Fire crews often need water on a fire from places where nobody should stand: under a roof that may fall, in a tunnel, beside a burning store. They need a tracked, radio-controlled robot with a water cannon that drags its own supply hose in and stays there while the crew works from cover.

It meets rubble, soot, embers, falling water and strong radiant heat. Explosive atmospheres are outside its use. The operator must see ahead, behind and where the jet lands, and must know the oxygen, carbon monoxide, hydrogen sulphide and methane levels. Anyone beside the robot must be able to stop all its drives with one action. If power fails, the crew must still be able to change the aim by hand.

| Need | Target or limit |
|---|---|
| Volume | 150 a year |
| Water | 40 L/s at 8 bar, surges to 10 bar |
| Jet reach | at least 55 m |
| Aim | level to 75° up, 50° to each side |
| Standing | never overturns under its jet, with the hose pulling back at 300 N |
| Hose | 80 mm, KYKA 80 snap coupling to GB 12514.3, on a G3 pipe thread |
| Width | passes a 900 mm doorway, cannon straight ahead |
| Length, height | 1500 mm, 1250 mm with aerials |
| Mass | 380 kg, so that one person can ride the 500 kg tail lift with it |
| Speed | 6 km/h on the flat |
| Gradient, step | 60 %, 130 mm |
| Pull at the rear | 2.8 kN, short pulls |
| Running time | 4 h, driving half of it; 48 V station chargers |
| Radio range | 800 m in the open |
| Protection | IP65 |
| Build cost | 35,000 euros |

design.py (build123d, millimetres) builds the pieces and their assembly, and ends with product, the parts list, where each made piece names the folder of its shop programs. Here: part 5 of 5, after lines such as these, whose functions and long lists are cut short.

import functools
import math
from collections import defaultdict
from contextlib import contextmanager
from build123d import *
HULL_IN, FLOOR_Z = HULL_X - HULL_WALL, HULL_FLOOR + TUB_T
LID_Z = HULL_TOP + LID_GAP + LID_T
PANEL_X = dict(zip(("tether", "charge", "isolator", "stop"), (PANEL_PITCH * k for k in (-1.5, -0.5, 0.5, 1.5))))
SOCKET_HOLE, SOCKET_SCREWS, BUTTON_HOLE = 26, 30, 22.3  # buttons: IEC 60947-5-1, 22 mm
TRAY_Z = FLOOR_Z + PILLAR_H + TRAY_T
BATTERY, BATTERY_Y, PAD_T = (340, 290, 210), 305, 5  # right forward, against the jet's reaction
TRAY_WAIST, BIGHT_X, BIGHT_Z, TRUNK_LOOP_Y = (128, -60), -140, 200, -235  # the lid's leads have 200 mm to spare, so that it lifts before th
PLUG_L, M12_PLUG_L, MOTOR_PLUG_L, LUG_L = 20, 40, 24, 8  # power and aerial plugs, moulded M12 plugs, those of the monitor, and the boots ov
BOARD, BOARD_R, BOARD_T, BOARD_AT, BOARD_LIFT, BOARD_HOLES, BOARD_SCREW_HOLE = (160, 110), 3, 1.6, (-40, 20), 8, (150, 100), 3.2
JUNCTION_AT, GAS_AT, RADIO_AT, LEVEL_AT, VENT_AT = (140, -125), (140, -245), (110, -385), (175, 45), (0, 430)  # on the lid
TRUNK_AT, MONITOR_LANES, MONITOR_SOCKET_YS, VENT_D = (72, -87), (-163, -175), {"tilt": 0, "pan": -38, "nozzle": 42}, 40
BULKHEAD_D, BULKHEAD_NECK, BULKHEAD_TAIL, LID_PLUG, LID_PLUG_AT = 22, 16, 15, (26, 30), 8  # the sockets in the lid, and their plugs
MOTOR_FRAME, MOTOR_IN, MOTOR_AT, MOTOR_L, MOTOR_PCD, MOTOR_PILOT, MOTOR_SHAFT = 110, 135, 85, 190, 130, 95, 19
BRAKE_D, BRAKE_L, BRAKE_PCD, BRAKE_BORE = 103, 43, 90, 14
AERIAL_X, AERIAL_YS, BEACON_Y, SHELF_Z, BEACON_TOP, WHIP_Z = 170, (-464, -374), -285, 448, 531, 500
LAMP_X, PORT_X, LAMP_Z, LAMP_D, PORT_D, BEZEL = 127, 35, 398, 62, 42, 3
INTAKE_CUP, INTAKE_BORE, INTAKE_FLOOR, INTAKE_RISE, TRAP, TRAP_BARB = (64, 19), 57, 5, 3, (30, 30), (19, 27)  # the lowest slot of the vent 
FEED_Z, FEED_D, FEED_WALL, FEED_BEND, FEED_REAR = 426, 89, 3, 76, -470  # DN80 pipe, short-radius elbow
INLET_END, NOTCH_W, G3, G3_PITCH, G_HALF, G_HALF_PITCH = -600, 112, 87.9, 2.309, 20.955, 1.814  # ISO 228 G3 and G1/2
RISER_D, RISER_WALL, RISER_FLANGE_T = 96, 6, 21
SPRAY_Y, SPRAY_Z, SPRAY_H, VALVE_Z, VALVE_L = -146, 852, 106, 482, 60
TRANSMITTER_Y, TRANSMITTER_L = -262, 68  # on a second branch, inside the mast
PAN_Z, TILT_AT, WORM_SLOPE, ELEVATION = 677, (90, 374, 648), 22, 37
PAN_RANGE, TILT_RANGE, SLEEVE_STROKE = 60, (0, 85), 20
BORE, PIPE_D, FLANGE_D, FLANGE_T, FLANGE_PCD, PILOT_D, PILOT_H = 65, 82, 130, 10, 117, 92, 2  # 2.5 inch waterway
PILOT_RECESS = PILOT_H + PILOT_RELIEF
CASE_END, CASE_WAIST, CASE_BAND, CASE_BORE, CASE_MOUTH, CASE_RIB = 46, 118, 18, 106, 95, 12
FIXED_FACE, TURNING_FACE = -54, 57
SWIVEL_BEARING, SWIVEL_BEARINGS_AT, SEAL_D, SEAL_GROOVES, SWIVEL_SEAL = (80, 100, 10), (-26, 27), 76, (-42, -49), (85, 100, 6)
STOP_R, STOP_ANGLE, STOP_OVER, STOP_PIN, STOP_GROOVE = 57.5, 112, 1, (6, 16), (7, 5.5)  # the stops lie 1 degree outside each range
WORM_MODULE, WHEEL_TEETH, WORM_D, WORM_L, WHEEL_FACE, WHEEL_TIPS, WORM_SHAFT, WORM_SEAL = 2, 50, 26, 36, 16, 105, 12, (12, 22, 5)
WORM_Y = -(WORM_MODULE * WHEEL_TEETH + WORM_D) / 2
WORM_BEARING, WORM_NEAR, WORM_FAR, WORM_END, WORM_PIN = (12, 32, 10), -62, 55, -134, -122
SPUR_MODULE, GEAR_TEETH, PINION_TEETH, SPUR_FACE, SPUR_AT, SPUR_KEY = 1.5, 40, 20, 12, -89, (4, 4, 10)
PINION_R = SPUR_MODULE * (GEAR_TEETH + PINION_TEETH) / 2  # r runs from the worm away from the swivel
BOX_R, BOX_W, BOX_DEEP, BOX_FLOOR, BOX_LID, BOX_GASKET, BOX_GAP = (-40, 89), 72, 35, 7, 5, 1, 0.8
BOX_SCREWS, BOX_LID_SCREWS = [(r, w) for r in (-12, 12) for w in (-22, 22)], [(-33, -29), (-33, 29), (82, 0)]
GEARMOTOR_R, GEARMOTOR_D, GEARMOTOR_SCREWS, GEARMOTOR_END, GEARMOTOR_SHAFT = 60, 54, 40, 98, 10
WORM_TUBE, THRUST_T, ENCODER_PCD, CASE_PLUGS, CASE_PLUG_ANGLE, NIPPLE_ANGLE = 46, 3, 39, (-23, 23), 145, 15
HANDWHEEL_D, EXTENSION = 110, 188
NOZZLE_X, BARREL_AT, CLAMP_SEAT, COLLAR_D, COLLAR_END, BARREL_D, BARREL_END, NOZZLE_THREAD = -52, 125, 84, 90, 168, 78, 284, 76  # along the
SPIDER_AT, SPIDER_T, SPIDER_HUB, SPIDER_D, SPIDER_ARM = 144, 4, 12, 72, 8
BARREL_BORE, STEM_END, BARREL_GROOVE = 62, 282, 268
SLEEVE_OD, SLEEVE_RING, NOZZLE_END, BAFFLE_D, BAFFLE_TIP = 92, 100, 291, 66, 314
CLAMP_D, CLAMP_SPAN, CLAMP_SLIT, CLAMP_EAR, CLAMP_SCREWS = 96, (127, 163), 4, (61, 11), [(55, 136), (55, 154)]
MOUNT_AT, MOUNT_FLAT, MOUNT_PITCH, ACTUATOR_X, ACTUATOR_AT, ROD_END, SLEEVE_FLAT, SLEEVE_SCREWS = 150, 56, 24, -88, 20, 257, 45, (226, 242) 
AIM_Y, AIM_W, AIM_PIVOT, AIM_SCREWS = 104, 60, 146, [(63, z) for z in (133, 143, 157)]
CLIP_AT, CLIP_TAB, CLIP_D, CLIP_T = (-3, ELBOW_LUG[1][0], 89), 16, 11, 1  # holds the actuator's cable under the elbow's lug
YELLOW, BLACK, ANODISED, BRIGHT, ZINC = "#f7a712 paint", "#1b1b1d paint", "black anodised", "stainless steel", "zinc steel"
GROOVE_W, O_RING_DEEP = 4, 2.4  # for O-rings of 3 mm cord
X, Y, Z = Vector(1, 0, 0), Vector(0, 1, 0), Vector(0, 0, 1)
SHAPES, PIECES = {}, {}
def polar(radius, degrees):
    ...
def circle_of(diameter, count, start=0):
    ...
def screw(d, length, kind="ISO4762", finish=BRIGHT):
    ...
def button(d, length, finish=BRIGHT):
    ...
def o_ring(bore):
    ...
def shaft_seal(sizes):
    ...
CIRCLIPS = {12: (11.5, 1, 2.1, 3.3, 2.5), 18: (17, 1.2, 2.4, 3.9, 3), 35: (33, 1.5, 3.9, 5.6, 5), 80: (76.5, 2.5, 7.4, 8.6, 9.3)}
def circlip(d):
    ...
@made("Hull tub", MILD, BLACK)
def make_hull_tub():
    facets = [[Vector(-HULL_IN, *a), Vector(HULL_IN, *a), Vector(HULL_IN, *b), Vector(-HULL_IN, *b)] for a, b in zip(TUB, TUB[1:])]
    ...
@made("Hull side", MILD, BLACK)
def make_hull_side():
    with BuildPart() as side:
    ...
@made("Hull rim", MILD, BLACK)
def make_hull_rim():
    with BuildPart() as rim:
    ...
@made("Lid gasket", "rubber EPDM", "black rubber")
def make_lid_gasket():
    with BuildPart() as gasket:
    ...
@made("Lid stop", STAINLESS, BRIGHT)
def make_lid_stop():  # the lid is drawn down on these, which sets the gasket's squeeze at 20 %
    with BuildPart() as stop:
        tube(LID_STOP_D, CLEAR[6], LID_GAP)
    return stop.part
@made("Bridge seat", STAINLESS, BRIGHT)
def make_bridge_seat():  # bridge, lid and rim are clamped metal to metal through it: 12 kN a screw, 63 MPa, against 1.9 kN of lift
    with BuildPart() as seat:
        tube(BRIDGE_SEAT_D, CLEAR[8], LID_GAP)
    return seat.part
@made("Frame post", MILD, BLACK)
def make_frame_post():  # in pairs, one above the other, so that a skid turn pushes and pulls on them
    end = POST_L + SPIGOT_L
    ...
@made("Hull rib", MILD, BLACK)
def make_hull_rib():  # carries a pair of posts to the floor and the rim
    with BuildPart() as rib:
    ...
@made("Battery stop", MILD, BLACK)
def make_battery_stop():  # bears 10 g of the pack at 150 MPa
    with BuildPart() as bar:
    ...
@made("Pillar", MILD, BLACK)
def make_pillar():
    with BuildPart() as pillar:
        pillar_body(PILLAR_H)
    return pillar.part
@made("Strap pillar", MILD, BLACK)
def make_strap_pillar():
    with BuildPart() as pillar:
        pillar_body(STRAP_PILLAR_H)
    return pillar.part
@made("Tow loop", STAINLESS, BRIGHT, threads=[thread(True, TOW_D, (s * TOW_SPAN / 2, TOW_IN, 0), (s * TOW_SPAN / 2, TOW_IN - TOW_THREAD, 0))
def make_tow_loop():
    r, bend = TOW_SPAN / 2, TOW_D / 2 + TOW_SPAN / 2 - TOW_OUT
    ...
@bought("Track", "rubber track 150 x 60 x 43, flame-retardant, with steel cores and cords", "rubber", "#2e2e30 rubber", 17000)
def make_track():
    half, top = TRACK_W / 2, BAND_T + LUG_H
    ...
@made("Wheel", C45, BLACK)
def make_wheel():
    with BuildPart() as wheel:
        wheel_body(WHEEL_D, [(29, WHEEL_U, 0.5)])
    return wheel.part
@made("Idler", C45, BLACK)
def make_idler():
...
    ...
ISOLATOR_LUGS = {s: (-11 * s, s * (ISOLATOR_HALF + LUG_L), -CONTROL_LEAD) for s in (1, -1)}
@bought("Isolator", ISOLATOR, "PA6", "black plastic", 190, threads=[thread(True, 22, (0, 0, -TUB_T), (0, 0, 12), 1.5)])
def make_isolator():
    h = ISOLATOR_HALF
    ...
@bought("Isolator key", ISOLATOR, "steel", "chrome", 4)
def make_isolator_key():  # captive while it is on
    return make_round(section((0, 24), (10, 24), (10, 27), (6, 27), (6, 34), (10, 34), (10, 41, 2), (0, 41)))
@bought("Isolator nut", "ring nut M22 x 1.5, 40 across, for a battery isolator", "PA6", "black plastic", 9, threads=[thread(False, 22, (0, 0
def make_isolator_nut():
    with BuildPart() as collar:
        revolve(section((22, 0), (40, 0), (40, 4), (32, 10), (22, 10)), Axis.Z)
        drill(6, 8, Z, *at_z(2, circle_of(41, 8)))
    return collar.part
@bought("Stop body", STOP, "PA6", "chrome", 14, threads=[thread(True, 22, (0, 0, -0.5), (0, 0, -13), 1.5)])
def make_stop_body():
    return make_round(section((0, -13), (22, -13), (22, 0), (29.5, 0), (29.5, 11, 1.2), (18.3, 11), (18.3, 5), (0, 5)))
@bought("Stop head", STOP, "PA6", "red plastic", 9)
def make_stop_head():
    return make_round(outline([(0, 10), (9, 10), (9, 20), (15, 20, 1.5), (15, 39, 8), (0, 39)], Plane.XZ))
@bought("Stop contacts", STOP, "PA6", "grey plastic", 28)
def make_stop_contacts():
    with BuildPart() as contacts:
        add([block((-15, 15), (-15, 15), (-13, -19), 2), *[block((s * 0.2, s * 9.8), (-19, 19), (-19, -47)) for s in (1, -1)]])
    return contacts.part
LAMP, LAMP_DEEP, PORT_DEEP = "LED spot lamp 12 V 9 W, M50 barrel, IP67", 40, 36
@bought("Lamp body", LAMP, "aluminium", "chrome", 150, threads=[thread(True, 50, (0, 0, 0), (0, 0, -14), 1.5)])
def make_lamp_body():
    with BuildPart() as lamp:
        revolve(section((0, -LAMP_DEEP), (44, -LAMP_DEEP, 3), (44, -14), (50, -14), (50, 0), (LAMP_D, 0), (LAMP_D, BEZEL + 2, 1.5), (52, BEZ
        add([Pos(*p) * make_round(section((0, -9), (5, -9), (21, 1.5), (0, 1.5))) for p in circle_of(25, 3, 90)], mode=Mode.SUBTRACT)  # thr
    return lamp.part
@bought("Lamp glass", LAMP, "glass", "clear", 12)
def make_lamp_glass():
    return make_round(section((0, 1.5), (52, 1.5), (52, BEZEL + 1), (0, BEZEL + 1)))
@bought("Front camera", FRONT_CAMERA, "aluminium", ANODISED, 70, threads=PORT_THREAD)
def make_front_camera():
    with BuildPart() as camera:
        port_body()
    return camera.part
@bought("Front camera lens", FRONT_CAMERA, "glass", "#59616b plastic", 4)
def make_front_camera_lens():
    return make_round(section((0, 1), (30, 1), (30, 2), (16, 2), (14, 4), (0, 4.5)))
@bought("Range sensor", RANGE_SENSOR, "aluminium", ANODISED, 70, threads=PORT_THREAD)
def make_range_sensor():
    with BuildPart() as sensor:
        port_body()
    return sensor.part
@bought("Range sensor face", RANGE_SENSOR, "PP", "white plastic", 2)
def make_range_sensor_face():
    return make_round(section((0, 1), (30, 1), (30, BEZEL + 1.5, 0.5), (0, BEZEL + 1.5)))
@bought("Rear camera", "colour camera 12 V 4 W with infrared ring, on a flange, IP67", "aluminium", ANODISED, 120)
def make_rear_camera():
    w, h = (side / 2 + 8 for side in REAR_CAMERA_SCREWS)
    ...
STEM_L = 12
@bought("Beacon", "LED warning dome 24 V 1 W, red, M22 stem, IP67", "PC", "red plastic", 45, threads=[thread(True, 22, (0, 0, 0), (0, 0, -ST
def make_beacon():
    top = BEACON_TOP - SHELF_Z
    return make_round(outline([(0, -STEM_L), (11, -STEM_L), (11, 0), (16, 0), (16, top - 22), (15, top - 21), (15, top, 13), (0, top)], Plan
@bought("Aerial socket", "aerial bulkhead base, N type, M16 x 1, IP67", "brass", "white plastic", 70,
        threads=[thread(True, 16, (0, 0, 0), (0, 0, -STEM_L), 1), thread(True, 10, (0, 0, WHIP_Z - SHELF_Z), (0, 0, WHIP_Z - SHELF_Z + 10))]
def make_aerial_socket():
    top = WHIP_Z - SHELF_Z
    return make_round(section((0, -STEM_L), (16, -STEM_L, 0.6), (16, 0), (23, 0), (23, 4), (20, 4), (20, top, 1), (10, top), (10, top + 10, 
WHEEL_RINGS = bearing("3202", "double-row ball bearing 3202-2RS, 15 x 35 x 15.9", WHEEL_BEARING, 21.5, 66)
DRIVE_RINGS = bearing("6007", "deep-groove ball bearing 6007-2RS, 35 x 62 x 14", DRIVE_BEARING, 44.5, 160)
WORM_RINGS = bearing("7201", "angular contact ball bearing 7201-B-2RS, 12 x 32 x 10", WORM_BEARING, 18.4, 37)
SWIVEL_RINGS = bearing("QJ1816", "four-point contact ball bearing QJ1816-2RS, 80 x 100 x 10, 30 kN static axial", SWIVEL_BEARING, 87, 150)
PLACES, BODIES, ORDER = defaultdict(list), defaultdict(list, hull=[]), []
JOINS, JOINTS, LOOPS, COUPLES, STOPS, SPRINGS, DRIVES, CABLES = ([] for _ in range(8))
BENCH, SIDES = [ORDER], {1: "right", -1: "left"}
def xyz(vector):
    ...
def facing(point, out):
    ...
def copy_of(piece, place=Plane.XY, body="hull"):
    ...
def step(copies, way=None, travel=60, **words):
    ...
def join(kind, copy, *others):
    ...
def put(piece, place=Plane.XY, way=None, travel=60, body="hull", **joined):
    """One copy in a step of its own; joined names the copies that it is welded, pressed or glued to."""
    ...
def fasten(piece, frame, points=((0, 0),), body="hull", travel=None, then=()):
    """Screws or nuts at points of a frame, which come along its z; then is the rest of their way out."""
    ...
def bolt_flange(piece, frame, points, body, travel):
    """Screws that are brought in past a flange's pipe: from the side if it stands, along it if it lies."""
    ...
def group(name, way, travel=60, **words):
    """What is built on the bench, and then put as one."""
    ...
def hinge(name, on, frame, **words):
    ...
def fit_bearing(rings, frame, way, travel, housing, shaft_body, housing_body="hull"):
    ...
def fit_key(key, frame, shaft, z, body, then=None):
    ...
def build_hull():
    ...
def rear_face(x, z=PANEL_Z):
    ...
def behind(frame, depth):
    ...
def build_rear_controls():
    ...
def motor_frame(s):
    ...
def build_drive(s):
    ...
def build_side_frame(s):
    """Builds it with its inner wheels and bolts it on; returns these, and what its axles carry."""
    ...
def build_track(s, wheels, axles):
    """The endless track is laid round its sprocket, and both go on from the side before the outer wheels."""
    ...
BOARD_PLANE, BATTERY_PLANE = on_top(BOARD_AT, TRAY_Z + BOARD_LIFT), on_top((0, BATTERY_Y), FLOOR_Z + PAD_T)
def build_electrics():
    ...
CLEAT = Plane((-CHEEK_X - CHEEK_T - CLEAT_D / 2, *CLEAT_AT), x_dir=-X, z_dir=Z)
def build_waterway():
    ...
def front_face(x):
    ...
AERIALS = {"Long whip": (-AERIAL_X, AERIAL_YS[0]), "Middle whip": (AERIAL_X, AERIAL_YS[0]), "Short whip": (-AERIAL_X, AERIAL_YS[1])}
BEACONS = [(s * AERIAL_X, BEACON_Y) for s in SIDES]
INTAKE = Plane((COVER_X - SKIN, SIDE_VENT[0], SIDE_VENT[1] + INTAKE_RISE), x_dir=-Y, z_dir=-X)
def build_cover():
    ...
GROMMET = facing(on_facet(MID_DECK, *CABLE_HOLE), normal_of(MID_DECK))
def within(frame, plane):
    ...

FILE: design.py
def build_swivel(name, frame, fixed, turning, stands_at, way, travel_range):
    """A worm-driven swivel: its case is on the body fixed, its spindle on turning, and stands at this angle."""
    axis, along, worm_body, motor_body = frame.z_dir, frame.x_dir, f"{name} worm", f"{name} motor"
    spur_ratio, worm_turn = -GEAR_TEETH / PINION_TEETH, -WHEEL_TEETH * stands_at % 360
    spun, still = within(frame, Rot(0, 0, stands_at)), within(frame, Plane((0, WORM_Y, 0), x_dir=-Y, z_dir=X))
    worm_at, pinion_at = within(still, Rot(0, 0, worm_turn)), within(still, Pos(PINION_R, 0, 0) * Rot(0, 0, 180 / PINION_TEETH + spur_ratio * worm_turn))
    box, far = within(frame, worm_plane(WORM_NEAR)), Plane(still.offset(WORM_FAR + THRUST_T).origin, x_dir=still.x_dir, z_dir=along)
    with group(f"{name} swivel", way, 30):
        case = put("Worm case", frame, body=fixed)
        upper = fit_bearing(SWIVEL_RINGS, frame.offset(SWIVEL_BEARINGS_AT[1]), -axis, 100, case, turning, fixed)[1]
        put(shaft_seal(SWIVEL_SEAL), frame.offset(SEAL_AT), axis, 15, fixed, press=case)
        with group(f"{name} spindle", axis, 110):  # its pins are pressed in with the flange on an anvil, so that no force passes a bearing
            spindle = put("Spindle", spun, body=turning)
            for angle in STOP_PINS[name]:
                put("Stop pin", within(spun, Pos(*polar(STOP_R, angle), TURNING_FACE - STOP_PIN[1])), -axis, 20, turning, press=spindle)
        put("Wheel spacer", frame.offset(SWIVEL_BEARINGS_AT[1] - WHEEL_SPACER), -axis, 90, turning)
        fit_key(WHEEL_KEY, spun, SWIVEL_BEARING[0], WHEEL_KEY_AT, turning, -axis * 80)
        wheel = put("Worm wheel", spun, -axis, 90, turning)
        put("Wheel spacer", frame.offset(-WHEEL_FACE / 2 - WHEEL_SPACER), -axis, 55, turning)
        lower = fit_bearing(SWIVEL_RINGS, frame.offset(SWIVEL_BEARINGS_AT[0]), -axis, 45, None, turning, fixed)
        join("press", spindle, upper, lower[1])
        put(circlip(80), spun.offset(SWIVEL_BEARINGS_AT[0] - CIRCLIPS[80][1]), -axis, 35, turning, snap=spindle)
        for z in SEAL_GROOVES:
            put(o_ring(71), frame.offset(z + GROOVE_W / 2), -axis, 20, turning)
        put("Seal carrier", frame, -axis, 45, fixed, press=lower[0])
        put(o_ring(80), frame.offset(FIXED_FACE - PILOT_RECESS + O_RING_DEEP / 2), -axis, 10, fixed)
        put(o_ring(71), frame.offset(TURNING_FACE + PILOT_RECESS - O_RING_DEEP / 2), axis, 10, turning)
        worm = step(copy_of("Worm", worm_at, worm_body), -along, 140, lead=round(WORM_LEAD, 4), at=xyz(still.origin))
        for s, side in ((WORM_NEAR, -1), (WORM_FAR - WORM_BEARING[2], 1)):
            join("press", worm, fit_bearing(WORM_RINGS, still.offset(s), along * side, 90, case, worm_body, fixed)[1])
        put("Thrust plate", far.offset(-THRUST_T), along, 20, fixed)
        hub = step([copy_of("Encoder case", far, fixed), copy_of("Encoder hub", far, worm_body)], along, 20)[1]
        join("clamp", worm, hub)
        fasten(screw(3, 12), far.offset(4), circle_of(ENCODER_PCD, 3), fixed, 50)
        fit_key(SPUR_KEY, worm_at, WORM_SHAFT, SPUR_AT + SPUR_FACE / 2 + 1, worm_body)
        with group(f"{name} gear box", -along, 240):
            put("Gear box", box, body=fixed)
            motor, shaft = step([copy_of("Gearmotor case", box, fixed), copy_of("Gearmotor shaft", pinion_at, motor_body)], along, 40)
            fasten(screw(4, 16), box.offset(BOX_FLOOR), GEARMOTOR_BOLTS, fixed, 50)
            pinion = put("Pinion", pinion_at, -along, 40, motor_body, glue=shaft)  # keyed, and held on by retaining compound
        fasten(screw(5, 16), box.offset(BOX_FLOOR), BOX_SCREWS, fixed, 50)
        gear = put("Spur gear", worm_at, -along, 80, worm_body)
        put(circlip(12), worm_at.offset(SPUR_AT - CIRCLIPS[12][1]), -along, 50, worm_body, snap=worm)
        put("Gear box gasket", box.offset(BOX_DEEP), -along, 45, fixed)
        with group(f"{name} gear box lid", -along, 45):
            lid = put("Gear box lid", box.offset(BOX_DEEP + BOX_GAP), body=fixed)
            put(shaft_seal(WORM_SEAL), box.offset(BOX_DEEP + BOX_GAP), -along, 10, fixed, press=lid)
        fasten(screw(4, 16, finish=BLACK), box.offset(BOX_DEEP + BOX_GAP + BOX_LID), BOX_LID_SCREWS, fixed)
        radial = lambda d, angle, z: within(frame, facing((*polar(d / 2, angle), z), (*polar(1, angle), 0)))
        fasten("Grease nipple", radial(CASE_WAIST, NIPPLE_ANGLE, 0), body=fixed)
        for z in CASE_PLUGS:
            fasten(screw(5, 6, "ISO4026", BLACK), radial(FLANGE_D, CASE_PLUG_ANGLE, z), body=fixed)
    hinge(name, fixed, frame, moves=turning, range=travel_range)
    hinge(worm_body, fixed, still)
    hinge(motor_body, fixed, pinion_at)
    COUPLES.append({"follows": worm_body, "drive": name, "ratio": -WHEEL_TEETH, "between": [worm, wheel]})
    COUPLES.append({"follows": motor_body, "drive": worm_body, "ratio": spur_ratio, "between": [pinion, gear]})
    # The gearmotor's 3.6 N m through 100:1 and a worm at friction 0.17 (29 %), the peak at the board's 10.5 A. The jet lies beside the pan axis and takes 83 N m there,
    # and 98 at 10 bar; the handwheel sets the aim with the water off or throttled.
    DRIVES.append({"joint": name, "by": [motor, shaft], "rated": 100, "peak": 145, "speed": 18, "brake": True})  # no brake but the self-locking worm
    return Plane(worm_at.offset(WORM_PIN).origin, x_dir=worm_at.x_dir, z_dir=-along)


def pin_on(piece, frame, body, travel):
    hub = put(piece, frame, frame.z_dir, travel, body)
    put("Spring pin", facing(frame.origin, frame.x_dir), frame.x_dir, 30, body, press=hub)


def build_monitor():
    pin_on("Handwheel", build_swivel("pan", PAN, "hull", "turret", 0, Z, [-PAN_RANGE, PAN_RANGE]), "pan worm", 30)
    bolt_flange(screw(6, 35), behind(PAN, RISER_FLANGE_T - 7 - FIXED_FACE), CASE_BOLTS_BEHIND, "hull", 44)
    with group("loop", Z, 20):
        loop = put("Loop", body="turret")
        fasten("Drain valve", facing(DRAIN, DRAIN_WAY), body="turret")
    bolt_flange(screw(6, 20, finish=YELLOW), LOOP_FACES[0].offset(FLANGE_T), FLANGE_BOLTS, "turret", 24)
    stub = build_swivel("tilt", TILT, "turret", "nozzle", -ELEVATION - WORM_SLOPE, -X, [ELEVATION - TILT_RANGE[1], ELEVATION - TILT_RANGE[0]])
    bolt_flange(screw(6, 30, finish=YELLOW), LOOP_FACES[1].offset(FLANGE_T), CASE_BOLTS_BEHIND, "turret", 32)
    pin_on("Handwheel shaft", stub, "tilt worm", 220)
    put("Shaft bush", LUG, LUG.z_dir, 100, "turret", press=loop)
    pin_on("Handwheel", stub.offset(EXTENSION), "tilt worm", 30)
    with group("elbow", -X, 20):
        put("Outlet elbow", JET, body="nozzle")
        fasten(screw(6, 8), within(JET, GAUGE_PORT), body="nozzle")  # plugs the port for the test gauge
        put("Cable clip", within(JET, Pos(CLIP_AT)), JET.y_dir, 10, "nozzle")
        fasten(screw(4, 8), within(JET, facing(Vector(CLIP_AT) + Y * CLIP_T, Y)), body="nozzle")
    bolt_flange(screw(6, 20, finish=YELLOW), within(JET, ELBOW_FACE).offset(FLANGE_T), FLANGE_BOLTS, "nozzle", 22)
    jet, left = JET.z_dir, lambda x: within(JET, Plane((x, 0, 0), x_dir=Z, z_dir=-X))
    put(o_ring(71), JET.offset(BARREL_AT + GROOVE_W / 2), jet, 30, "nozzle")
    with group("nozzle", jet, 30):
        barrel = put("Nozzle barrel", JET, body="nozzle")
        with group("stem", -jet, 170):
            put("Spider", JET.offset(SPIDER_AT), body="nozzle")
            put("Baffle stem", JET, jet, 20, "nozzle")
            fasten(screw(8, 20), behind(JET, -SPIDER_AT), body="nozzle")
        put("Nozzle clamp", JET, -jet, 45, "nozzle", clamp=barrel)
        put(o_ring(73), JET.offset(BARREL_GROOVE + GROOVE_W / 2), jet, 30, "nozzle")
        put("Nozzle sleeve", JET, jet, 120, "sleeve")
        put("Baffle", JET, jet, 40, "nozzle")
        fasten(screw(6, 40), JET.offset(BAFFLE_TIP), body="nozzle")
    fasten(screw(5, 20), within(JET, Plane.XZ.offset(CLAMP_EAR[1])), CLAMP_SCREWS, "nozzle")
    put("Sleeve lug", JET, -X, 30, "sleeve")
    fasten(screw(5, 12), left(-SLEEVE_FLAT - 7), [(z, 0) for z in SLEEVE_SCREWS], "sleeve")
    beside = within(JET, Pos(ACTUATOR_X, 0, ACTUATOR_AT))
    body, knob, plunger = step([copy_of("Actuator body", beside, "nozzle"), copy_of("Actuator knob", beside, "nozzle"), copy_of("Actuator rod", beside, "sleeve")], -X, 30)
    join("press", knob, body)
    fasten(screw(5, 50), left(ACTUATOR_X - 11), [(MOUNT_AT, a) for a in MOUNT_SIDES], "nozzle")
    fasten(screw(6, 20), JET.offset(ROD_END + 10), [(ACTUATOR_X, 0)], "sleeve")
    with group("aiming camera", [-X * 2, JET.y_dir * 60]):
        camera = put("Aiming camera", JET, body="nozzle")
        put("Camera glass", within(JET, Pos(0, AIM_Y, 177)), jet, 10, "nozzle", glue=camera)
        for start, end in AIM_SIDE_HOLES:
            fasten(button(5, 6), within(JET, facing(start, Vector(start) - Vector(end))), body="nozzle")
    fasten(screw(4, 12), left(-9), [(z, y) for y, z in AIM_SCREWS], "nozzle")
    JOINTS.append({"name": "sleeve", "type": "slide", "on": "nozzle", "moves": "sleeve", "at": xyz(JET.offset(COLLAR_END).origin), "axis": xyz(jet), "range": [0, SLEEVE_STROKE]})
    DRIVES.append({"joint": "sleeve", "by": [body, plunger], "rated": 400, "peak": 600, "speed": 7, "brake": True})  # no brake but the self-locking lead screw


# ---------------------------------------------------------------- cables
RED_LEAD, BLACK_LEAD, GREY_LEAD, ORANGE_LEAD, ARMOURED = "#b3231c plastic", "black rubber", "grey plastic", "#e2711d plastic", "#ddd2c8 plastic"
BEND_RADIUS = 3.15  # in cable diameters
WALL_LANE, CLEAT_TURN = -211, 140  # the cameras' cables run along the left wall; the monitor's turn in behind their cleat


def bent(d, points):
    """Points and directions along straights between corners, with an arc at each."""
    points = [Vector(p.origin if isinstance(p, Plane) else p) for p in points]
    ways = [(b - a).normalized() for a, b in zip(points, points[1:])]
    marks = [(points[0], ways[0])]
    for corner, before, after in zip(points[1:], ways, ways[1:]):
        reach = BEND_RADIUS * d * math.tan(math.radians(before.get_angle(after)) / 2)
        marks += [(corner - before * reach, before), (corner + after * reach, after)]
    marks = [m for m, following in zip(marks, [*marks[1:], (points[-1],)]) if (m[0] - following[0]).length > 1.5 or m is marks[0]]
    return [["hull", xyz(p), xyz(way)] for p, way in [*marks, (points[-1], ways[-1])]]


def lead(d, finish, *points, then=()):
    """A cable through corners on the hull; then lists where it hangs free, as (body, point, direction)."""
    CABLES.append({"d": d, "finish": finish, "through": (bent(d, points) if points else []) + [[body, xyz(p), xyz(Vector(way).normalized())] for body, p, way in then]})


def socket(name, key, side=1):
    """Where a lead leaves a unit; of a pair of units, the one on this side."""
    places = [place for unit_name, place in TRAY_UNITS + LID_UNITS if unit_name == name]
    size, sockets = UNITS[name]
    return within(places[side < 0], socket_frame(size, *sockets[key])).origin


def board_plug(name):
    return within(BOARD_PLANE, plug_seat(name)).from_local_coords((0, -6, BOARD_T + 6))


def moved(p, x=None, y=None, z=None):
    return Vector(*(old if new is None else new for old, new in zip(Vector(p), (x, y, z))))


def bulkhead(name):
    """Where the leads leave a socket in the lid: its tail inside the hull, and its plug on top."""
    return Vector(*BULKHEADS[name], LID_UNDER - BULKHEAD_TAIL), Vector(*BULKHEADS[name], LID_Z + LID_PLUG_AT + LID_PLUG[1])

def lay_power_cables():
    contactor, fuse = (functools.partial(socket, name) for name in ("Contactor", "Main fuse"))
    plus, minus = (within(BATTERY_PLANE, socket_frame(BATTERY, *s)).origin for s in BATTERY_SOCKETS.values())
    upper, lower = (rear_face(PANEL_X["isolator"]).from_local_coords(p) for p in ISOLATOR_LUGS.values())
    lead(11, RED_LEAD, plus, moved(plus, y=FUSE_DROP), moved(fuse("in"), y=FUSE_DROP), fuse("in"))
    lead(11, RED_LEAD, fuse("out"), moved(fuse("out"), y=FUSE_DROP), moved(fuse("out"), y=FUSE_DROP, z=FLOOR_Z + 6), moved(lower, y=-430, z=FLOOR_Z + 6), moved(lower, z=150), lower)
    lead(11, BLACK_LEAD, minus, moved(minus, y=MINUS_DROP), moved(contactor("minus"), y=MINUS_DROP), contactor("minus"))
    charge = rear_face(PANEL_X["charge"]).from_local_coords((0, SOCKET_HOLE / 2 - 0.25, -CONTROL_LEAD))
    for d, finish, start, end in ((11, RED_LEAD, upper, contactor("plus")), (8, BLACK_LEAD, charge, contactor("charge"))):
        lead(d, finish, start, moved(start, z=end.Z), end - Y * 8, end)
    for name, tap_name, d in (("Monitor", "switched tap", 8), ("Control", "live tap", 6)):
        start, end, out, plug = contactor(tap_name), socket(f"{name} converter", "in"), socket(f"{name} converter", "out"), board_plug(f"{name.lower()} supply")
        lead(6, BLACK_LEAD, start, moved(start, y=MINUS_DROP - 18), moved(end, y=MINUS_DROP + 22), end)
        lead(d, BLACK_LEAD, out, out + Y * 30, moved(plug, y=out.Y + 30), plug)
    for s, side in SIDES.items():
        for pole, finish in (("plus", RED_LEAD), ("minus", BLACK_LEAD)):
            start, end = contactor(f"{side} {pole}"), socket("Motor driver", pole, s)
            lead(8, finish, start, moved(start, x=end.X), end)
        for name, d, finish, drop, up in zip(("phases", "sensors"), (12, 7), (ORANGE_LEAD, GREY_LEAD), MOTOR_DROPS, (10, -11)):
            start, box = socket("Motor driver", name, s), motor_frame(s).from_local_coords((MOTOR_FRAME / 2 + 7, 0, MOTOR_L - 15)) + Z * up
            lead(d, finish, start, moved(start, y=drop), moved(box, y=drop), box)


def lay_control_cables():
    high = TRAY_Z + 36  # over the contactor's plugs
    tether, stop = rear_face(PANEL_X["tether"]).from_local_coords((0, SOCKET_HOLE / 2 - 0.25, -CONTROL_LEAD)), rear_face(PANEL_X["stop"]).from_local_coords((0.2, 19, -39))
    for s, start, plug in ((-1, tether, board_plug("tether")), (1, stop, board_plug("stop"))):
        lead(5, GREY_LEAD, start, moved(start, z=high), moved(start, y=-470, z=high), (s * 58, -430, high), (s * 58, -190, high), moved(plug, y=-125), plug)
    plug, coil = board_plug("contactor"), socket("Contactor", "coil")
    lead(4, GREY_LEAD, plug, moved(plug, y=-150), moved(coil, y=-230), coil)
    for s, side in SIDES.items():
        plug, driver = board_plug(f"{side} driver"), socket("Motor driver", "control", s)
        lead(5, GREY_LEAD, plug, moved(plug, y=-92 if s > 0 else -48), moved(driver, y=-118 if s > 0 else -78), driver)
        plug, brake = board_plug(f"{side} brake"), motor_frame(s).from_local_coords((-10, -s * 36, MOTOR_L + BRAKE_L))
        lead(5, GREY_LEAD, plug, moved(plug, y=BRAKE_DROP), moved(plug, y=BRAKE_DROP, z=TRAY_Z - 20), brake + Y * 22, brake)
        plug, (tail, top), box, low = board_plug(f"{side} box"), bulkhead(f"{side} box"), socket("Junction box", "trunk", s), TRAY_Z + 4.5
        loop = [(s * x, y, low) for x, y in ((5, -150), (5, TRUNK_LOOP_Y), (57, TRUNK_LOOP_Y), (57, -160))]
        lead(8, GREY_LEAD, plug, plug - Y * 15, (plug.X + 6, -70, low), *loop, moved(tail, z=low), tail)
        lead(8, GREY_LEAD, top, moved(top, z=box.Z + 27), box + Z * 27, box)
    for name in MONITOR_SOCKET_YS:
        plug, (tail, _), low = board_plug(name), bulkhead(name), BIGHT_Z - 20 * (name == "nozzle")
        lead(8, GREY_LEAD, plug, moved(plug, x=BIGHT_X), moved(plug, x=BIGHT_X, z=low), moved(tail, z=low), tail)


def lay_cover_cables():
    under_shelf = lambda p: Vector(*p, SHELF_Z - STEM_L)
    outer, inner = (lambda s, row, t=t: socket("Junction box", (s * t, row), s) for t in (1, -1))
    over = lambda start, z, *way, d=6: lead(d, BLACK_LEAD, start, moved(start, z=z), *way)
    for s, beacon, radio, alarm in zip(SIDES, map(under_shelf, BEACONS), ("Data radio", "Video radio"), ("Gas module", "Sounder")):
        lamp = front_face(s * LAMP_X).offset(-LAMP_DEEP).origin
        over(outer(s, 0), 445, (s * 200, -60, 445), (s * 200, 100, 440), (s * 200, 330, LAMP_Z), moved(lamp, y=410), lamp)
        over(outer(s, 2), 454, moved(socket(alarm, "supply"), z=454), socket(alarm, "supply"))
        over(inner(s, 1), 438, (s * JUNCTION_AT[0], -160, 438), (s * JUNCTION_AT[0], -230, 438), moved(beacon, x=s * JUNCTION_AT[0], z=418), moved(beacon, z=418), beacon, d=4)
        over(inner(s, 2), 445, moved(socket(radio, "supply"), z=445), socket(radio, "supply"))
    ranger, camera = (front_face(s * PORT_X).offset(-PORT_DEEP).origin for s in (-1, 1))
    over(outer(-1, 1), 458, (-190, -60, 458), (-190, 260, 430), moved(ranger, y=400), ranger)
    barb, sample = INTAKE.from_local_coords((TRAP_BARB[1], 0, INTAKE_CUP[1] + TRAP_BARB[0])), socket("Gas module", "sample")
    lead(5, "white plastic", barb, barb - Y * 22, moved(sample, z=barb.Z), sample)  # the PTFE sample tube, which the pump empties in 0.1 s
    level, coil = socket("Level sensor", "supply"), Vector(0, SPRAY_Y - 50, VALVE_Z + 20)
    over(outer(1, 1), 458, moved(level - Y * 22, z=458), level - Y * 22, level)
    over(inner(1, 0), BRANCH_Z + 10, moved(coil, z=BRANCH_Z + 10), coil, d=5)
    top, down = Vector(0, TRANSMITTER_Y, VALVE_Z + TRANSMITTER_L + M12_PLUG_L), Vector(-30, TRANSMITTER_Y + 11, BRANCH_Z + 24)
    over(inner(-1, 0), down.Z, down, moved(down, z=top.Z + 17), top + Z * 17, top, d=5)
    start = socket("Video radio", "front camera")
    lead(6, BLACK_LEAD, start, moved(start, x=WALL_LANE), moved(start, WALL_LANE, -300), (WALL_LANE, -200, 380), (WALL_LANE, 335, 380), moved(camera, y=335, z=380), moved(camera, y=420), camera)
    camera = REAR_CAMERA.from_local_coords((0, -16.5, -20))
    over(socket("Video radio", "rear camera"), 455, moved(camera, x=-62, z=BRANCH_Z + 12), moved(camera, z=BRANCH_Z + 12), camera)
    for name, radio, key in (("Long whip", "Video radio", "rear aerial"), ("Middle whip", "Data radio", "rear aerial"), ("Short whip", "Video radio", "front aerial")):
        start, end = socket(radio, key), under_shelf(AERIALS[name])
        lead(4, BLACK_LEAD, start, start + Z * 14, end - Z * 14, end)
    cap = rear_face(PANEL_X["charge"])
    lead(2, "chrome", *[cap.from_local_coords(p) for p in ((3, -1, 28), (4, -22, 29), (9, -70, 22), (12, -70, 6), (12, -20, 2))])  # the cap's chain


def lay_monitor_cables():
    gearhead = lambda frame: within(frame, worm_plane(WORM_NEAR)).from_local_coords(GEARMOTOR_PLUG.origin)
    jet, half = JET.z_dir, GEARMOTOR_D / 2
    clip, actuator = (JET.from_local_coords(p) for p in (Vector(CLIP_AT) + Vector(-CLIP_TAB, CLIP_D / 2), ACTUATOR_PLUG.origin + Vector(ACTUATOR_X, 0, ACTUATOR_AT)))
    runs = [("tilt", (1, 1), [("hull", (-58, 262, 560), (0.6, 0.8, 0.05)), ("turret", (60, 292, 585), (0.8, -0.2, 0.55)), ("turret", (140, 272, 700), (0.25, 0, 1)),
                      ("turret", (172, 340, 780), (0.15, 1, 0.1)), ("turret", gearhead(TILT), -X)]),
            ("aiming camera", (-1, 1), [("hull", (-86, 245, 556), (0.1, 1, -0.1)), ("turret", (-58, 335, 527), (0.3, 1, -0.25)), ("turret", (-38, 435, 519), (0, 1, 0.1)),
                       ("nozzle", (-46, 482, 566), (-0.1, 0.3, 1)), ("nozzle", JET.from_local_coords((0, AIM_Y + 12, 100)), jet)]),
            ("nozzle", (-1, -1), [("hull", (-94, 222, 566), (-0.1, 0.8, 0.5)), ("turret", (-84, 370, 575), (0.1, 1, 0.1)), ("nozzle", clip - jet * 6, jet), ("nozzle", clip + jet * 6, jet),
                        ("nozzle", JET.from_local_coords((-56, 72, 128)), -X), ("nozzle", actuator, -JET.y_dir)]),  # it stays low and forward, clear of the pan handwheel
            ("pan", (1, -1), [("hull", (-62, 148, 578), (0.4, -0.9, 0.3)), ("hull", gearhead(PAN), Z)])]
    for name, (a, b), free in runs:
        side, out, lane = a * 4.2, b * 4.2, MONITOR_LANES[a < 0]
        held, hole = CLEAT.origin + Vector(side, 0, -out), GROMMET.origin + Vector(side, out)
        if name in BULKHEADS:
            source = [bulkhead(name)[1], (*BULKHEADS[name], held.Z)]
        else:
            start = socket("Video radio", name)
            source = [start, moved(start, x=WALL_LANE), moved(start, x=WALL_LANE, z=412), (WALL_LANE, -20, 412), (lane, 80, held.Z)]
        bight = [moved(held, y=300 + out), moved(hole, y=300 + out, z=492 + out), moved(hole, z=492 + out)]  # pays out 150 mm through the grommet; pan and tilt take 90
        lead(8, ARMOURED, *source, moved(held, lane, CLEAT_TURN - side), moved(held, y=CLEAT_TURN - side), *bight, hole + Z * 6, then=free)
    for frame, body in ((PAN, "hull"), (TILT, "turret")):  # each encoder's lead runs on in its motor's cable
        ends = [frame.from_local_coords((WORM_FAR + 33, WORM_Y - r, 0)) for r in (20.5, GEARMOTOR_R - half - 1)]
        lead(5, BLACK_LEAD, then=[(body, p, -frame.y_dir) for p in ends])


def lay_cables():
    lay_power_cables()
    lay_control_cables()
    lay_cover_cables()
    lay_monitor_cables()


def build():
    build_hull()
    build_rear_controls()
    for s in SIDES:
        build_drive(s)
    build_electrics()
    build_waterway()
    build_cover()
    for s in SIDES:
        build_track(s, *build_side_frame(s))
    build_monitor()
    lay_cables()

def copies(piece):
    return [place * SHAPES[piece]() for place in PLACES[piece]]


if __name__ == "__main__":
    build()
    assembly = Compound(children=[
        *copies("Hull tub"),  # Hull tub
        *copies("Hull side"),  # Hull side
        *copies("Hull rib"),  # Hull rib
        *copies("Battery stop"),  # Battery stop
        *copies("Hull rim"),  # Hull rim
        *copies("Pillar"),  # Pillar
        *copies("Strap pillar"),  # Strap pillar
        *copies("Frame post"),  # Frame post
        *copies("Tow loop"),  # Tow loop
        *copies("Thin nut M10"),  # Thin nut M10
        *copies("Sealing washer M10"),  # Sealing washer M10
        *copies("Lock nut M10"),  # Lock nut M10
        *copies("Tether socket"),  # Tether socket
        *copies("Button screw M3x8 black"),  # Button screw M3x8 black
        *copies("Charge socket"),  # Charge socket
        *copies("Button screw M3x8"),  # Button screw M3x8
        *copies("Isolator"),  # Isolator
        *copies("Isolator key"),  # Isolator key
        *copies("Isolator nut"),  # Isolator nut
        *copies("Stop body"),  # Stop body
        *copies("Stop head"),  # Stop head
        *copies("Panel nut M22"),  # Panel nut M22
        *copies("Stop contacts"),  # Stop contacts
        *copies("Reducer housing"),  # Reducer housing
        *copies("Reducer output"),  # Reducer output
        *copies("Reducer input"),  # Reducer input
        *copies("Drive motor stator"),  # Drive motor stator
        *copies("Drive motor rotor"),  # Drive motor rotor
        *copies("Cap screw M8x25"),  # Cap screw M8x25
        *copies("Brake body"),  # Brake body
        *copies("Brake disc"),  # Brake disc
        *copies("Cap screw M5x50"),  # Cap screw M5x50
        *copies("Bearing housing"),  # Bearing housing
        *copies("Bearing 6007 outer ring"),  # Bearing 6007 outer ring
        *copies("Bearing 6007 inner ring"),  # Bearing 6007 inner ring
        *copies("Drive shaft"),  # Drive shaft
        *copies("Circlip 35"),  # Circlip 35
        *copies("Shaft seal 40x62"),  # Shaft seal 40x62
        *copies("O ring 118x3"),  # O ring 118x3
        *copies("Key 8x7x80"),  # Key 8x7x80
        *copies("Key 10x8x25"),  # Key 10x8x25
        *copies("Sealing washer M8"),  # Sealing washer M8
        *copies("Cap screw M8x30"),  # Cap screw M8x30
        *copies("Sprocket hub"),  # Sprocket hub
        *copies("V ring"),  # V ring
        *copies("Shaft washer"),  # Shaft washer
        *copies("Cap screw M12x30"),  # Cap screw M12x30
        *copies("Battery pad"),  # Battery pad
        *copies("Battery"),  # Battery
        *copies("Battery strap"),  # Battery strap
        *copies("Battery cushion"),  # Battery cushion
        *copies("Cap screw M6x16"),  # Cap screw M6x16
        *copies("Tray"),  # Tray
        *copies("Tray grommet"),  # Tray grommet
        *copies("Motor driver"),  # Motor driver
        *copies("Cap screw M4x8"),  # Cap screw M4x8
        *copies("Contactor"),  # Contactor
        *copies("Main fuse"),  # Main fuse
        *copies("Control converter"),  # Control converter
        *copies("Monitor converter"),  # Monitor converter
        *copies("Board standoff"),  # Board standoff
        *copies("Control board"),  # Control board
        *copies("Cap screw M3x6"),  # Cap screw M3x6
        *copies("Lid gasket"),  # Lid gasket
        *copies("Lid stop"),  # Lid stop
        *copies("Bridge seat"),  # Bridge seat
        *copies("Lid"),  # Lid
        *copies("Lid socket"),  # Lid socket
        *copies("Hull vent"),  # Hull vent
        *copies("Panel nut M40"),  # Panel nut M40
        *copies("Junction box"),  # Junction box
        *copies("Gas module"),  # Gas module
        *copies("Sounder"),  # Sounder
        *copies("Data radio"),  # Data radio
        *copies("Video radio"),  # Video radio
        *copies("Level sensor"),  # Level sensor
        *copies("Lid plug"),  # Lid plug
        *copies("Hatch gasket"),  # Hatch gasket
        *copies("Service hatch"),  # Service hatch
        *copies("Cap screw M5x12"),  # Cap screw M5x12
        *copies("Feed elbow"),  # Feed elbow
        *copies("Riser"),  # Riser
        *copies("Pedestal table"),  # Pedestal table
        *copies("Pedestal cheek"),  # Pedestal cheek
        *copies("Bridge"),  # Bridge
        *copies("Riser flange"),  # Riser flange
        *copies("Feed pipe"),  # Feed pipe
        *copies("Pipe saddle"),  # Pipe saddle
        *copies("Inlet nipple"),  # Inlet nipple
        *copies("Branch nipple"),  # Branch nipple
        *copies("Cap screw M5x10"),  # Cap screw M5x10
        *copies("Cable cleat"),  # Cable cleat
        *copies("Cap screw M5x8"),  # Cap screw M5x8
        *copies("Cooling valve"),  # Cooling valve
        *copies("Pressure transmitter"),  # Pressure transmitter
        *copies("Hose coupling"),  # Hose coupling
        *copies("Release ring"),  # Release ring
        *copies("O ring 75x3"),  # O ring 75x3
        *copies("Coupling socket"),  # Coupling socket
        *copies("Coupling gasket"),  # Coupling gasket
        *copies("Front wall"),  # Front wall
        *copies("Fore deck"),  # Fore deck
        *copies("Right cover side"),  # Right cover side
        *copies("Intake cup"),  # Intake cup
        *copies("Cover band"),  # Cover band
        *copies("Cover gusset"),  # Cover gusset
        *copies("Shoulder ledge"),  # Shoulder ledge
        *copies("Aerial shelf"),  # Aerial shelf
        *copies("Panel tab"),  # Panel tab
        *copies("Left cover side"),  # Left cover side
        *copies("Mid ledge"),  # Mid ledge
        *copies("Rear ledge"),  # Rear ledge
        *copies("Lamp plate"),  # Lamp plate
        *copies("Water trap"),  # Water trap
        *copies("Lamp body"),  # Lamp body
        *copies("Lamp glass"),  # Lamp glass
        *copies("Panel nut M50"),  # Panel nut M50
        *copies("Front camera"),  # Front camera
        *copies("Front camera lens"),  # Front camera lens
        *copies("Panel nut M32"),  # Panel nut M32
        *copies("Range sensor"),  # Range sensor
        *copies("Range sensor face"),  # Range sensor face
        *copies("Aerial socket"),  # Aerial socket
        *copies("Panel nut M16x1"),  # Panel nut M16x1
        *copies("Beacon"),  # Beacon
        *copies("Button screw M5x8 painted"),  # Button screw M5x8 painted
        *copies("Right shoulder plate"),  # Right shoulder plate
        *copies("Button screw M5x8"),  # Button screw M5x8
        *copies("Left shoulder plate"),  # Left shoulder plate
        *copies("Rear panel"),  # Rear panel
        *copies("Mid deck"),  # Mid deck
        *copies("Grommet"),  # Grommet
        *copies("Rear deck"),  # Rear deck
        *copies("Right mast half"),  # Right mast half
        *copies("Left mast half"),  # Left mast half
        *copies("Camera backing"),  # Camera backing
        *copies("Mast cap"),  # Mast cap
        *copies("Pipe guide"),  # Pipe guide
        *copies("Rear camera"),  # Rear camera
        *copies("Camera glass"),  # Camera glass
        *copies("Standpipe"),  # Standpipe
        *copies("Spray head"),  # Spray head
        *copies("Spray cap"),  # Spray cap
        *copies("Long whip"),  # Long whip
        *copies("Middle whip"),  # Middle whip
        *copies("Short whip"),  # Short whip
        *copies("Side plate"),  # Side plate
        *copies("Arm web"),  # Arm web
        *copies("Arm plate"),  # Arm plate
        *copies("Arm bush"),  # Arm bush
        *copies("Arm axle"),  # Arm axle
        *copies("Frame sleeve"),  # Frame sleeve
        *copies("Damper body"),  # Damper body
        *copies("Damper rod"),  # Damper rod
        *copies("Rear spring"),  # Rear spring
        *copies("Damper eye"),  # Damper eye
        *copies("Washer M8"),  # Washer M8
        *copies("Cap screw M8x60"),  # Cap screw M8x60
        *copies("Lock nut M8"),  # Lock nut M8
        *copies("Spring"),  # Spring
        *copies("Bogie plate"),  # Bogie plate
        *copies("Front spring"),  # Front spring
        *copies("Frame axle"),  # Frame axle
        *copies("Post sleeve"),  # Post sleeve
        *copies("Tension rod"),  # Tension rod
        *copies("Spring seat"),  # Spring seat
        *copies("Recoil spring"),  # Recoil spring
        *copies("Idler axle"),  # Idler axle
        *copies("Thin nut M12"),  # Thin nut M12
        *copies("Tension nut"),  # Tension nut
        *copies("Tension block"),  # Tension block
        *copies("Circlip 18"),  # Circlip 18
        *copies("Skirt standoff"),  # Skirt standoff
        *copies("Pivot washer"),  # Pivot washer
        *copies("Button screw M10x80"),  # Button screw M10x80
        *copies("Cap screw M8x70"),  # Cap screw M8x70
        *copies("Arm spacer"),  # Arm spacer
        *copies("Wheel"),  # Wheel
        *copies("Bearing 3202 outer ring"),  # Bearing 3202 outer ring
        *copies("Bearing 3202 inner ring"),  # Bearing 3202 inner ring
        *copies("Wheel washer"),  # Wheel washer
        *copies("Lock nut M12"),  # Lock nut M12
        *copies("Wheel cap"),  # Wheel cap
        *copies("Cap screw M4x20"),  # Cap screw M4x20
        *copies("Frame spacer"),  # Frame spacer
        *copies("Idler spacer"),  # Idler spacer
        *copies("Idler"),  # Idler
        *copies("Washer M10"),  # Washer M10
        *copies("Cap screw M10x80"),  # Cap screw M10x80
        *copies("Sprocket"),  # Sprocket
        *copies("Track"),  # Track
        *copies("Sprocket guard"),  # Sprocket guard
        *copies("Button screw M10x40"),  # Button screw M10x40
        *copies("Right skirt"),  # Right skirt
        *copies("Button screw M6x12 black"),  # Button screw M6x12 black
        *copies("Left skirt"),  # Left skirt
        *copies("Worm case"),  # Worm case
        *copies("Bearing QJ1816 outer ring"),  # Bearing QJ1816 outer ring
        *copies("Bearing QJ1816 inner ring"),  # Bearing QJ1816 inner ring
        *copies("Shaft seal 85x100"),  # Shaft seal 85x100
        *copies("Spindle"),  # Spindle
        *copies("Stop pin"),  # Stop pin
        *copies("Wheel spacer"),  # Wheel spacer
        *copies("Key 6x6x25"),  # Key 6x6x25
        *copies("Worm wheel"),  # Worm wheel
        *copies("Circlip 80"),  # Circlip 80
        *copies("O ring 71x3"),  # O ring 71x3
        *copies("Seal carrier"),  # Seal carrier
        *copies("O ring 80x3"),  # O ring 80x3
        *copies("Worm"),  # Worm
        *copies("Bearing 7201 outer ring"),  # Bearing 7201 outer ring
        *copies("Bearing 7201 inner ring"),  # Bearing 7201 inner ring
        *copies("Thrust plate"),  # Thrust plate
        *copies("Encoder case"),  # Encoder case
        *copies("Encoder hub"),  # Encoder hub
        *copies("Cap screw M3x12"),  # Cap screw M3x12
        *copies("Key 4x4x10"),  # Key 4x4x10
        *copies("Gear box"),  # Gear box
        *copies("Gearmotor case"),  # Gearmotor case
        *copies("Gearmotor shaft"),  # Gearmotor shaft
        *copies("Cap screw M4x16"),  # Cap screw M4x16
        *copies("Pinion"),  # Pinion
        *copies("Cap screw M5x16"),  # Cap screw M5x16
        *copies("Spur gear"),  # Spur gear
        *copies("Circlip 12"),  # Circlip 12
        *copies("Gear box gasket"),  # Gear box gasket
        *copies("Gear box lid"),  # Gear box lid
        *copies("Shaft seal 12x22"),  # Shaft seal 12x22
        *copies("Cap screw M4x16 black"),  # Cap screw M4x16 black
        *copies("Grease nipple"),  # Grease nipple
        *copies("Set screw M5x6 black"),  # Set screw M5x6 black
        *copies("Handwheel"),  # Handwheel
        *copies("Spring pin"),  # Spring pin
        *copies("Cap screw M6x35"),  # Cap screw M6x35
        *copies("Loop"),  # Loop
        *copies("Drain valve"),  # Drain valve
        *copies("Cap screw M6x20 painted"),  # Cap screw M6x20 painted
        *copies("Cap screw M6x30 painted"),  # Cap screw M6x30 painted
        *copies("Handwheel shaft"),  # Handwheel shaft
        *copies("Shaft bush"),  # Shaft bush
        *copies("Outlet elbow"),  # Outlet elbow
        *copies("Cap screw M6x8"),  # Cap screw M6x8
        *copies("Cable clip"),  # Cable clip
        *copies("Nozzle barrel"),  # Nozzle barrel
        *copies("Spider"),  # Spider
        *copies("Baffle stem"),  # Baffle stem
        *copies("Cap screw M8x20"),  # Cap screw M8x20
        *copies("Nozzle clamp"),  # Nozzle clamp
        *copies("O ring 73x3"),  # O ring 73x3
        *copies("Nozzle sleeve"),  # Nozzle sleeve
        *copies("Baffle"),  # Baffle
        *copies("Cap screw M6x40"),  # Cap screw M6x40
        *copies("Cap screw M5x20"),  # Cap screw M5x20
        *copies("Sleeve lug"),  # Sleeve lug
        *copies("Actuator body"),  # Actuator body
        *copies("Actuator knob"),  # Actuator knob
        *copies("Actuator rod"),  # Actuator rod
        *copies("Cap screw M6x20"),  # Cap screw M6x20
        *copies("Aiming camera"),  # Aiming camera
        *copies("Button screw M5x6"),  # Button screw M5x6
        *copies("Cap screw M4x12"),  # Cap screw M4x12
    ])

    product = {
        "name": "Tracked firefighting robot, 40 L/s",
        "yearly": 150,
        "pieces": {name: PIECES[name] for name in PLACES},
        "bodies": dict(BODIES),
        # The seams of hull, cover and mast, and the ends of the skirts' lips, are dressed by hand before coating
        "joins": JOINS,
        "joints": JOINTS,
        "loops": LOOPS,
        "couples": COUPLES,
        "stops": STOPS,
        "springs": SPRINGS,
        "drives": DRIVES,
        "tools": [{"on": "Baffle-1", "at": xyz(JET.offset(BAFFLE_TIP).origin), "payload_kg": 3}],
        "carries": [{"on": ["Lid-1"], "newtons": 1000}],
        # Rails. 48 V: battery (200 A, 400 A for 30 s) > main fuse 250 A > isolator 300 A > contactor 300 A, in 35 mm2 silicone cable. Its contact feeds the
        #     two motor drivers (50 A each, 119 A at peak torque, 16 mm2) and the monitor converter; taps ahead of it take the charge socket and the control converter.
        #   24 V monitor, 30 A: converter > board (30 A blade fuse) > pan and tilt gearmotors (an H-bridge each, 7.3 A, 10.5 A peak, on two Mini-Fit pins and 1.5 mm2 a lead)
        #     and nozzle actuator (H-bridge, 3.2 A), 24.2 A in all; each has its own cable, which parts at the board, at a coded socket in the lid and at the motor.
        #   24 V control, 8 A, and 12 V, 10 A: converter > board, where each branch has a self-resetting fuse: logic 0.3 A; encoders 0.3 A; tether 0.3 A; each junction box
        #     0.75 A at 24 V (cooling valve, beacons, sounder, level sensor, pressure transmitter); at 12 V, video radio and cameras alone 4 A (they draw 1.7), lamps and range
        #     sensor 4 A (1.6), data radio and gas module 2 A (0.4); the stop's channels 0.3 A and 4 A.
        #   Stop button, first contact > contactor coil, which cuts all five drives. Second contact > both brakes (1 A each), and the enable inputs of drivers, pan and tilt.
        #     All three coils are quenched at 27 V, so that the brakes bite in about 55 ms.
        #     The controller reads both, and does not start if they differ.
        # Signals. Each drive motor has a phase cable and a Hall and encoder cable to its driver. One CAN bus joins board, drivers, tether socket, monitor encoders, sensors
        #   and data radio. The three cameras plug straight into the video radio, which feeds them. Each cable is drawn as one sheath round its cores
        "cables": CABLES,
        "order": ORDER,
        "show": [{"move": {"right track": 360, "left track": 360}, "seconds": 1.5},
                 {"move": {"right track": 480, "left track": 240, "tilt": 24}, "seconds": 1},
                 {"light": True, "seconds": 0.3},
                 {"move": {"pan": 45, "sleeve": SLEEVE_STROKE}, "seconds": 1.2},
                 {"move": {"pan": -45, "tilt": -30}, "seconds": 1.6},
                 {"move": {"pan": 0, "tilt": 0, "sleeve": 0}, "seconds": 1}],
        "spec": {"grams": 380000, "mates": [["Inlet nipple-1", "G3"]], "volts": 48, "ip": 65, "run_hours": 4,
                 "flows": [{"of": "water", "bar": 8, "in": [0, INLET_END + 10, FEED_Z], "out": xyz(JET.from_local_coords((0, BAFFLE_D / 2 + 1, NOZZLE_END - 3))), "bore": 5},
                           {"of": "water", "bar": 8, "in": [0, INLET_END + 10, FEED_Z], "out": [0, SPRAY_Y + SPRAY_STEM / 2 - 1, SPRAY_Z + SPRAY_JETS[0]], "bore": 1.5}],
                 # A level jet at 8 bar would turn the robot about its rear wheels with 1040 N m, against 1250 N m of weight. So the controller reads the water's pressure and
                 # keeps the nozzle 5 degrees up for each bar over 6: 840 N m at most, a factor of 1.5. It then pitches 0.6 degrees, 1.3 with 300 N of hose drag, and 1.7 in
                 # a surge from 8 to 10 bar. Past 3 degrees on the level sensor it also opens the jet to fog. The loads below are those of the level jet all the same.
                 "loads": [{"on": "Nozzle barrel-1", "newtons": 1600, "way": xyz(-JET.z_dir)}, {"on": "Outlet elbow-1", "newtons": 1600, "way": [0, -1, 0], "at": xyz(JET.origin)},
                           {"on": "Baffle-1", "newtons": 2700, "way": xyz(JET.z_dir)},
                           {"on": "Tow loop-1", "newtons": 2800, "way": [0, -1, 0]}, {"in": "Loop-1", "bar": 10}]},
    }
